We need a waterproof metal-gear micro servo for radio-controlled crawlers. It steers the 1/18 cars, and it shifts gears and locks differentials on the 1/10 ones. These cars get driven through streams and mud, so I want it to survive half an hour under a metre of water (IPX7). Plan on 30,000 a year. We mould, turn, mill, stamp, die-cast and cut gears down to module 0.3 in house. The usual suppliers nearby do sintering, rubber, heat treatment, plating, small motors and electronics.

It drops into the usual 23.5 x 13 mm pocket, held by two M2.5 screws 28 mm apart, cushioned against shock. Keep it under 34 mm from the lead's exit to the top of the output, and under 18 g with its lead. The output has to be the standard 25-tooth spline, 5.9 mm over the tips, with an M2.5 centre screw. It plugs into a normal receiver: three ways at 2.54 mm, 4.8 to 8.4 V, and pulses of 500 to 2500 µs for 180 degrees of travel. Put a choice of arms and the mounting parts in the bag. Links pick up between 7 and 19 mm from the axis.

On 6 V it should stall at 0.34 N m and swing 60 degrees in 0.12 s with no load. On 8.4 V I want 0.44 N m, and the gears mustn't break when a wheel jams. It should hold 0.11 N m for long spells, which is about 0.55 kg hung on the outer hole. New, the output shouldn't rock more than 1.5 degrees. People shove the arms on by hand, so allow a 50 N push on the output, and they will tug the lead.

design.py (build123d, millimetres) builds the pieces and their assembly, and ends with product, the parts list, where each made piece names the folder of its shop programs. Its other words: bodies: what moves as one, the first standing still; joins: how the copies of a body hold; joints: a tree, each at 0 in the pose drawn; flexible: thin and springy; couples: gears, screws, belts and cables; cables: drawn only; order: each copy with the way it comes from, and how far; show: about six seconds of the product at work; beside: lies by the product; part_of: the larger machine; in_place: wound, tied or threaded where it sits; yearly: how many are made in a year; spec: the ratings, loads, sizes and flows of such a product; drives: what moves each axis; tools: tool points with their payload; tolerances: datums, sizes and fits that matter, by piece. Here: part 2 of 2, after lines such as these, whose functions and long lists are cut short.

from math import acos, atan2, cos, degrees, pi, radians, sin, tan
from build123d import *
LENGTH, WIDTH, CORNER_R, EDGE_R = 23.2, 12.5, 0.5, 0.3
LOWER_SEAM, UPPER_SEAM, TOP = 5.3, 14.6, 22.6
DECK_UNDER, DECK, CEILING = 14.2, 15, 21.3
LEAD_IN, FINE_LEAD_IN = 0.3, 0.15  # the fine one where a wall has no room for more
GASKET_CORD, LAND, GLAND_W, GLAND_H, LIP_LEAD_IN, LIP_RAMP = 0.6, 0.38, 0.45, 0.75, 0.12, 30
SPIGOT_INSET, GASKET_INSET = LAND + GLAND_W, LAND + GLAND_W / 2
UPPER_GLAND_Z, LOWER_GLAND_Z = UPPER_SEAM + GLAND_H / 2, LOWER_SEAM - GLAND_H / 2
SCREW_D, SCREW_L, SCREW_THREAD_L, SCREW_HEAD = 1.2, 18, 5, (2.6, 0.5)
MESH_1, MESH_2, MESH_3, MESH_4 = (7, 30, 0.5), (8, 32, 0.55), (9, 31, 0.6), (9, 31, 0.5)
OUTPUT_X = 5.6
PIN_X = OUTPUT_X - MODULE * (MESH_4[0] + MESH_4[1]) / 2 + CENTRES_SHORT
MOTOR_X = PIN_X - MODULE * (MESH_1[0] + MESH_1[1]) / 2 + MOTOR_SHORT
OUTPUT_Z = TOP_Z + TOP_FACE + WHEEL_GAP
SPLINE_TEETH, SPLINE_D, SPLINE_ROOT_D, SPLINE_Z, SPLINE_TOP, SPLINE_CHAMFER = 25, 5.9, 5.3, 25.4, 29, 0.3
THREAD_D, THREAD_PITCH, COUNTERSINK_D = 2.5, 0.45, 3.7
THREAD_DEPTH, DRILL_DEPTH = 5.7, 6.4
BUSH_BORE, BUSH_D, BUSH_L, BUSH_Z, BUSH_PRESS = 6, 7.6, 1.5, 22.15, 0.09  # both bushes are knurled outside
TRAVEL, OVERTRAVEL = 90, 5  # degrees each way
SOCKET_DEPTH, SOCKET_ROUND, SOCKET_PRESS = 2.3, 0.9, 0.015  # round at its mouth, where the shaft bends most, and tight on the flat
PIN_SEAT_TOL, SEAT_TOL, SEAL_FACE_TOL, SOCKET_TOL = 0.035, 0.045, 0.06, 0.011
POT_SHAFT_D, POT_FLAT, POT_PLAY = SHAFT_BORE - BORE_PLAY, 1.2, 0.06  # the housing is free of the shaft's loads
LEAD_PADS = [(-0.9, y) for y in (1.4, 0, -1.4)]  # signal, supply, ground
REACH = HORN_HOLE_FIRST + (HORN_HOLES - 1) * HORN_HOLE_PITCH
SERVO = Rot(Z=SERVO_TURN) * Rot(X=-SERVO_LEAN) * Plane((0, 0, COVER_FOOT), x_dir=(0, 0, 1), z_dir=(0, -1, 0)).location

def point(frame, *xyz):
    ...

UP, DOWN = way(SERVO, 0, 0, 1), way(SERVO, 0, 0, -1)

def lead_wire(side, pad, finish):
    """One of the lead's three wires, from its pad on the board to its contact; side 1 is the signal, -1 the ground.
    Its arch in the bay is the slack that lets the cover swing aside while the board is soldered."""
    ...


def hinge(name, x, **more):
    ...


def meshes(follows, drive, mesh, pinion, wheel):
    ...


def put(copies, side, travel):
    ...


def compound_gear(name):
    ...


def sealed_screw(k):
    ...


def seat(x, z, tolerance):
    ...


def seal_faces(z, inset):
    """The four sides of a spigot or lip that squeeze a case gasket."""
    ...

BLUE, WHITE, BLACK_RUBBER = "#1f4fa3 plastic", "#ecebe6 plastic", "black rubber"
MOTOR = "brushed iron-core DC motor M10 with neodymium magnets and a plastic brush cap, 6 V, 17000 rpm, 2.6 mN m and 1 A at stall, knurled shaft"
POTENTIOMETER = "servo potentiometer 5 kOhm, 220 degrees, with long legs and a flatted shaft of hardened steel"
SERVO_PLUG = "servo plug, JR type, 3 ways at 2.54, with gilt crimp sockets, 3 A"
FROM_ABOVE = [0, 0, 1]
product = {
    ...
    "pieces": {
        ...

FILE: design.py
        "Bottom pinion": {"folder": "bottom_pinion", "material": "brass C360", "finish": "brass"},
        "Centre wheel": {"folder": "centre_wheel", "material": "brass C360", "finish": "brass"},
        "Centre pinion": {"folder": "centre_pinion", "material": "alloy steel 42CrMo4", "finish": "blackened steel"},
        "Top wheel": {"folder": "top_wheel", "material": "alloy steel 42CrMo4", "finish": "blackened steel"},
        "Top pinion": {"folder": "top_pinion", "material": "alloy steel 42CrMo4", "finish": "blackened steel"},
        "Output gear": {"folder": "output_gear", "material": "stainless steel 420", "finish": "stainless steel",
                        "threads": [{"male": False, "d": THREAD_D, "pitch": THREAD_PITCH, "from": [0, 0, SPLINE_TOP - OUTPUT_Z], "to": [0, 0, SPLINE_TOP - OUTPUT_Z - THREAD_DEPTH]}]},
        "Output bush": {"folder": "output_bush", "material": "phosphor bronze", "finish": "bronze"},
        "Deck bush": {"folder": "deck_bush", "material": "phosphor bronze", "finish": "bronze"},
        "Board": {"folder": "board", "material": "FR4", "finish": "green"},
        "Cross horn": {"folder": "cross_horn", "material": "PA6", "finish": WHITE},
        "Double horn": {"folder": "double_horn", "material": "PA6", "finish": WHITE},
        "Single horn": {"folder": "single_horn", "material": "PA6", "finish": WHITE},
        "Motor can": {"bought": MOTOR, "material": "steel", "finish": "zinc steel", "grams": 2.7},
        "Motor rotor": {"bought": MOTOR, "material": "steel", "finish": "copper", "grams": 1.1},
        "Potentiometer": {"bought": POTENTIOMETER, "material": "PBT", "finish": "green plastic", "grams": 0.4},
        "Sensor shaft": {"bought": POTENTIOMETER, "material": "hardened steel", "finish": "steel", "grams": 0.15},
        "Gear pin": {"bought": "ground bearing-steel pin 1.18 x 10, 58 HRC", "material": "hardened steel", "finish": "steel", "grams": 0.09},
        "Shaft O-ring": {"bought": "ORING 6x0.6", "material": "rubber NBR", "finish": BLACK_RUBBER},
        "Screw O-ring": {"bought": "ORING 1.2x0.4", "material": "rubber NBR", "finish": BLACK_RUBBER},
        "Case screw": {"bought": "thread-forming precision screw 1.2 x 18, cross-recessed wafer head 2.6", "material": "stainless steel", "finish": "stainless steel", "grams": 0.17,
                       "threads": [{"male": True, "d": SCREW_D, "pitch": -0.4, "from": [0, 0, SCREW_THREAD_L - SCREW_L], "to": [0, 0, -SCREW_L]}]},
        "Plug housing": {"bought": SERVO_PLUG, "material": "PBT", "finish": "black plastic", "grams": 0.25},
        "Plug contact": {"bought": SERVO_PLUG, "material": "phosphor bronze", "finish": "gold", "grams": 0.08},
        "Twist tie": {"bought": "plastic-coated twist tie 1.7 x 75", "material": "PVC on soft wire", "finish": "black plastic", "grams": 0.3, "flexible": True},
        "Grommet": {"bought": "rubber grommet 2.7 x 4.2 x 6.3 with one flat, groove 1.4", "material": "rubber NBR", "finish": BLACK_RUBBER, "grams": 0.1},
        "Mounting screw": {"bought": "ISO4762 M2.5x8", "finish": "blackened steel"},
        "Horn screw": {"bought": "ISO7045 M2.5x6", "finish": "blackened steel"},
    },
    "bodies": {
        "case": ["Middle case-1"],
        "output": ["Output gear-1", "Sensor shaft-1"],
        "top gear": ["Top wheel-1", "Top pinion-1"],
        "centre gear": ["Centre wheel-1", "Centre pinion-1"],
        "bottom gear": ["Bottom wheel-1", "Bottom pinion-1"],
        "rotor": ["Motor rotor-1", "Motor pinion-1"],
    },
    "joins": [
        ["Motor pinion-1", "Motor rotor-1", "press"],  # on the shaft's knurl
        ["Bottom wheel-1", "Bottom pinion-1", "press"],  # each wheel on its pinion's teeth
        ["Centre wheel-1", "Centre pinion-1", "press"],
        ["Top wheel-1", "Top pinion-1", "press"],
        ["Output bush-1", "Top case-1", "press"],  # on its knurl, against the step under the O-ring
        ["Deck bush-1", "Middle case-1", "press"],  # on its knurl, down to the floor of its seat
        ["Output gear-1", "Sensor shaft-1", "press"],  # on the flat, so that the sensor follows without lost motion
        ["Motor can-1", "Middle case-1", "glue"],
        ["Potentiometer-1", "Middle case-1", "glue"],
        ["Board-1", "Motor can-1", "solder"],  # on the two tags
        ["Board-1", "Potentiometer-1", "solder"],  # on the three legs
        ["Wire gasket-1", "Bottom cover-1", "snap"],
    ],
    "joints": [
        hinge("output", OUTPUT_X, range=[-TRAVEL, TRAVEL]),
        hinge("top gear", PIN_X),
        hinge("centre gear", OUTPUT_X),
        hinge("bottom gear", PIN_X),
        hinge("rotor", MOTOR_X),
    ],
    "couples": [
        meshes("top gear", "output", MESH_4, "Top pinion-1", "Output gear-1"),
        meshes("centre gear", "top gear", MESH_3, "Centre pinion-1", "Top wheel-1"),
        meshes("bottom gear", "centre gear", MESH_2, "Bottom pinion-1", "Centre wheel-1"),
        meshes("rotor", "bottom gear", MESH_1, "Motor pinion-1", "Bottom wheel-1"),
    ],
    # On 6 V: 2.6 mN m x 203 x 0.65 = 0.34 N m at stall, a third of it for long; 17000 rpm / 203 = 60 degrees in 0.12 s.
    # At the rated load the flanks bear 1050 (last mesh) and 800 MPa (third), both at 48 HRC, and 360 MPa (brass); the tooth roots bear
    # 130 (output gear), 170 (top pinion) and 120 MPa (centre pinion). A stall on 8.4 V, 0.44 N m, doubles the first and quadruples the second.
    # The centre gear idles on the sensor's shaft; only the output gear turns that shaft. The lug meets its stops at 95 degrees.
    "drives": [{"joint": "output", "by": ["Motor can-1", "Motor rotor-1"], "rated": 0.11, "peak": 0.34, "speed": 500, "brake": False}],
    "tools": [{"on": "Output gear-1", "at": point(SERVO, OUTPUT_X, REACH, SPLINE_TOP), "payload_kg": 0.55}],
    # Supply: 4.8 to 8.4 V from the receiver, red and black wire to J1; 1 A at stall on 6 V, 1.4 A on 8.4 V (plug 3 A, AWG 26 wire 2.2 A).
    # 3.3 V rail: regulator U2, 3 mA, for the controller U1 and the potentiometer.
    # Motor: MOSFET H-bridge Q1 to Q4 (1.7 A); its two tags are soldered straight into the board at M1.
    # After one second of stall U1 cuts the drive to a third: 1.3 W on 8.4 V, which the case can shed.
    # Position sensor: the potentiometer's three legs are soldered into the board at RV1, the wiper to U1's converter.
    # Command: pulses of 500 to 2500 us on the white wire, through R1 to U1. No brake, fan or stop button: the plug cuts the drive.
    "cables": [lead_wire(side, pad, f"{colour} plastic") for side, pad, colour in zip((1, 0, -1), LEAD_PADS, ("white", "#c8282d", "black"))],
    # The output gear is pressed on while an anvil in the open bay backs the sensor's shaft. The lead is bought with its plug on; its short
    # tail goes through the cover with the wire gasket, and is soldered to the loose board. Neither grease nor wires are steps here
    "order": [
        {"put": ["Middle case-1"]},
        put(["Deck bush-1"], UP, 5),
        {"group": "motor", "steps": [{"put": ["Motor can-1", "Motor rotor-1"]}, put(["Motor pinion-1"], UP, 4)]},
        put(["@motor"], DOWN, 16),
        put(["Potentiometer-1", "Sensor shaft-1"], DOWN, 20),
        put(["Gear pin-1"], UP, 6),
        *compound_gear("bottom"),
        *compound_gear("centre"),
        *compound_gear("top"),
        put(["Output gear-1"], UP, 8),
        put(["Case gasket-1"], UP, 16),
        {"group": "top", "steps": [{"put": ["Top case-1"]}, put(["Shaft O-ring-1"], DOWN, 12), put(["Output bush-1"], DOWN, 12)]},
        put(["@top"], UP, 16),
        put(["Case gasket-2"], DOWN, 6),
        {"group": "cover", "steps": [{"put": ["Bottom cover-1"]}, put(["Wire gasket-1"], DOWN, 4)]},
        put(["Board-1"], DOWN, 5),
        put(["@cover"], DOWN, 8),
        *[step for k in (1, 2, 3, 4) for step in sealed_screw(k)],
        put(["Plug housing-1", "Plug contact-1", "Plug contact-2", "Plug contact-3"], FROM_ABOVE, 20),
        {"put": ["Twist tie-1"], "in_place": "wound"},
        put(["Cross horn-1", "Double horn-1", "Single horn-1"], FROM_ABOVE, 15),
        put(["Grommet-1", "Grommet-2", "Mounting screw-1", "Mounting screw-2", "Horn screw-1"], FROM_ABOVE, 15),
    ],
    # The seats set the centre distances of the gears, the seal faces the squeeze of the case gaskets, the socket its grip on the sensor's shaft.
    "tolerances": {
        "Middle case": {"datums": [[0, LAND - WIDTH / 2, UPPER_SEAM], [PIN_X, 0, DECK_UNDER], [OUTPUT_X, 0, DECK_UNDER]], "features": [
            seat(PIN_X, DECK_UNDER, PIN_SEAT_TOL), seat(OUTPUT_X, DECK_UNDER, SEAT_TOL), seat(MOTOR_X, DECK - FINE_LEAD_IN, SEAT_TOL),
            *seal_faces(UPPER_GLAND_Z, SPIGOT_INSET), *seal_faces(LOWER_GLAND_Z, SPIGOT_INSET)]},
        "Top case": {"datums": [[0, LAND / 2 - WIDTH / 2, UPPER_SEAM], [PIN_X, 0, BUSH_Z], [OUTPUT_X, 0, BUSH_Z + BUSH_L / 2]], "features": [
            seat(PIN_X, BUSH_Z, PIN_SEAT_TOL), seat(OUTPUT_X, BUSH_Z + BUSH_L / 2, SEAT_TOL), *seal_faces(UPPER_GLAND_Z, LAND)]},
        "Bottom cover": {"features": seal_faces(LOWER_GLAND_Z, LAND)},
        "Output gear": {"features": [{"at": [0, 0, SOCKET_ROUND / 2], "size": [-SOCKET_TOL, SOCKET_TOL]},
                                     {"at": [POT_FLAT - SOCKET_PRESS - POT_SHAFT_D / 2, 0, (SOCKET_ROUND + SOCKET_DEPTH) / 2], "place": SOCKET_TOL}]},
    },
    "beside": ["Cross horn-1", "Double horn-1", "Single horn-1", "Grommet-1", "Grommet-2", "Mounting screw-1", "Mounting screw-2", "Horn screw-1"],
    "show": [
        {"move": {"output": TRAVEL}, "seconds": 1.2},
        {"move": {"output": -TRAVEL}, "seconds": 2.2},
        {"move": {"output": TRAVEL / 2}, "seconds": 1.6},
        {"move": {"output": 0}, "seconds": 1},
    ],
    "spec": {"grams": 16, "volts": 6, "watts": 6, "mates": [["Output gear-1", "M2.5"]], "loads": [{"joint": "output", "newton_metres": 0.44}]},
}
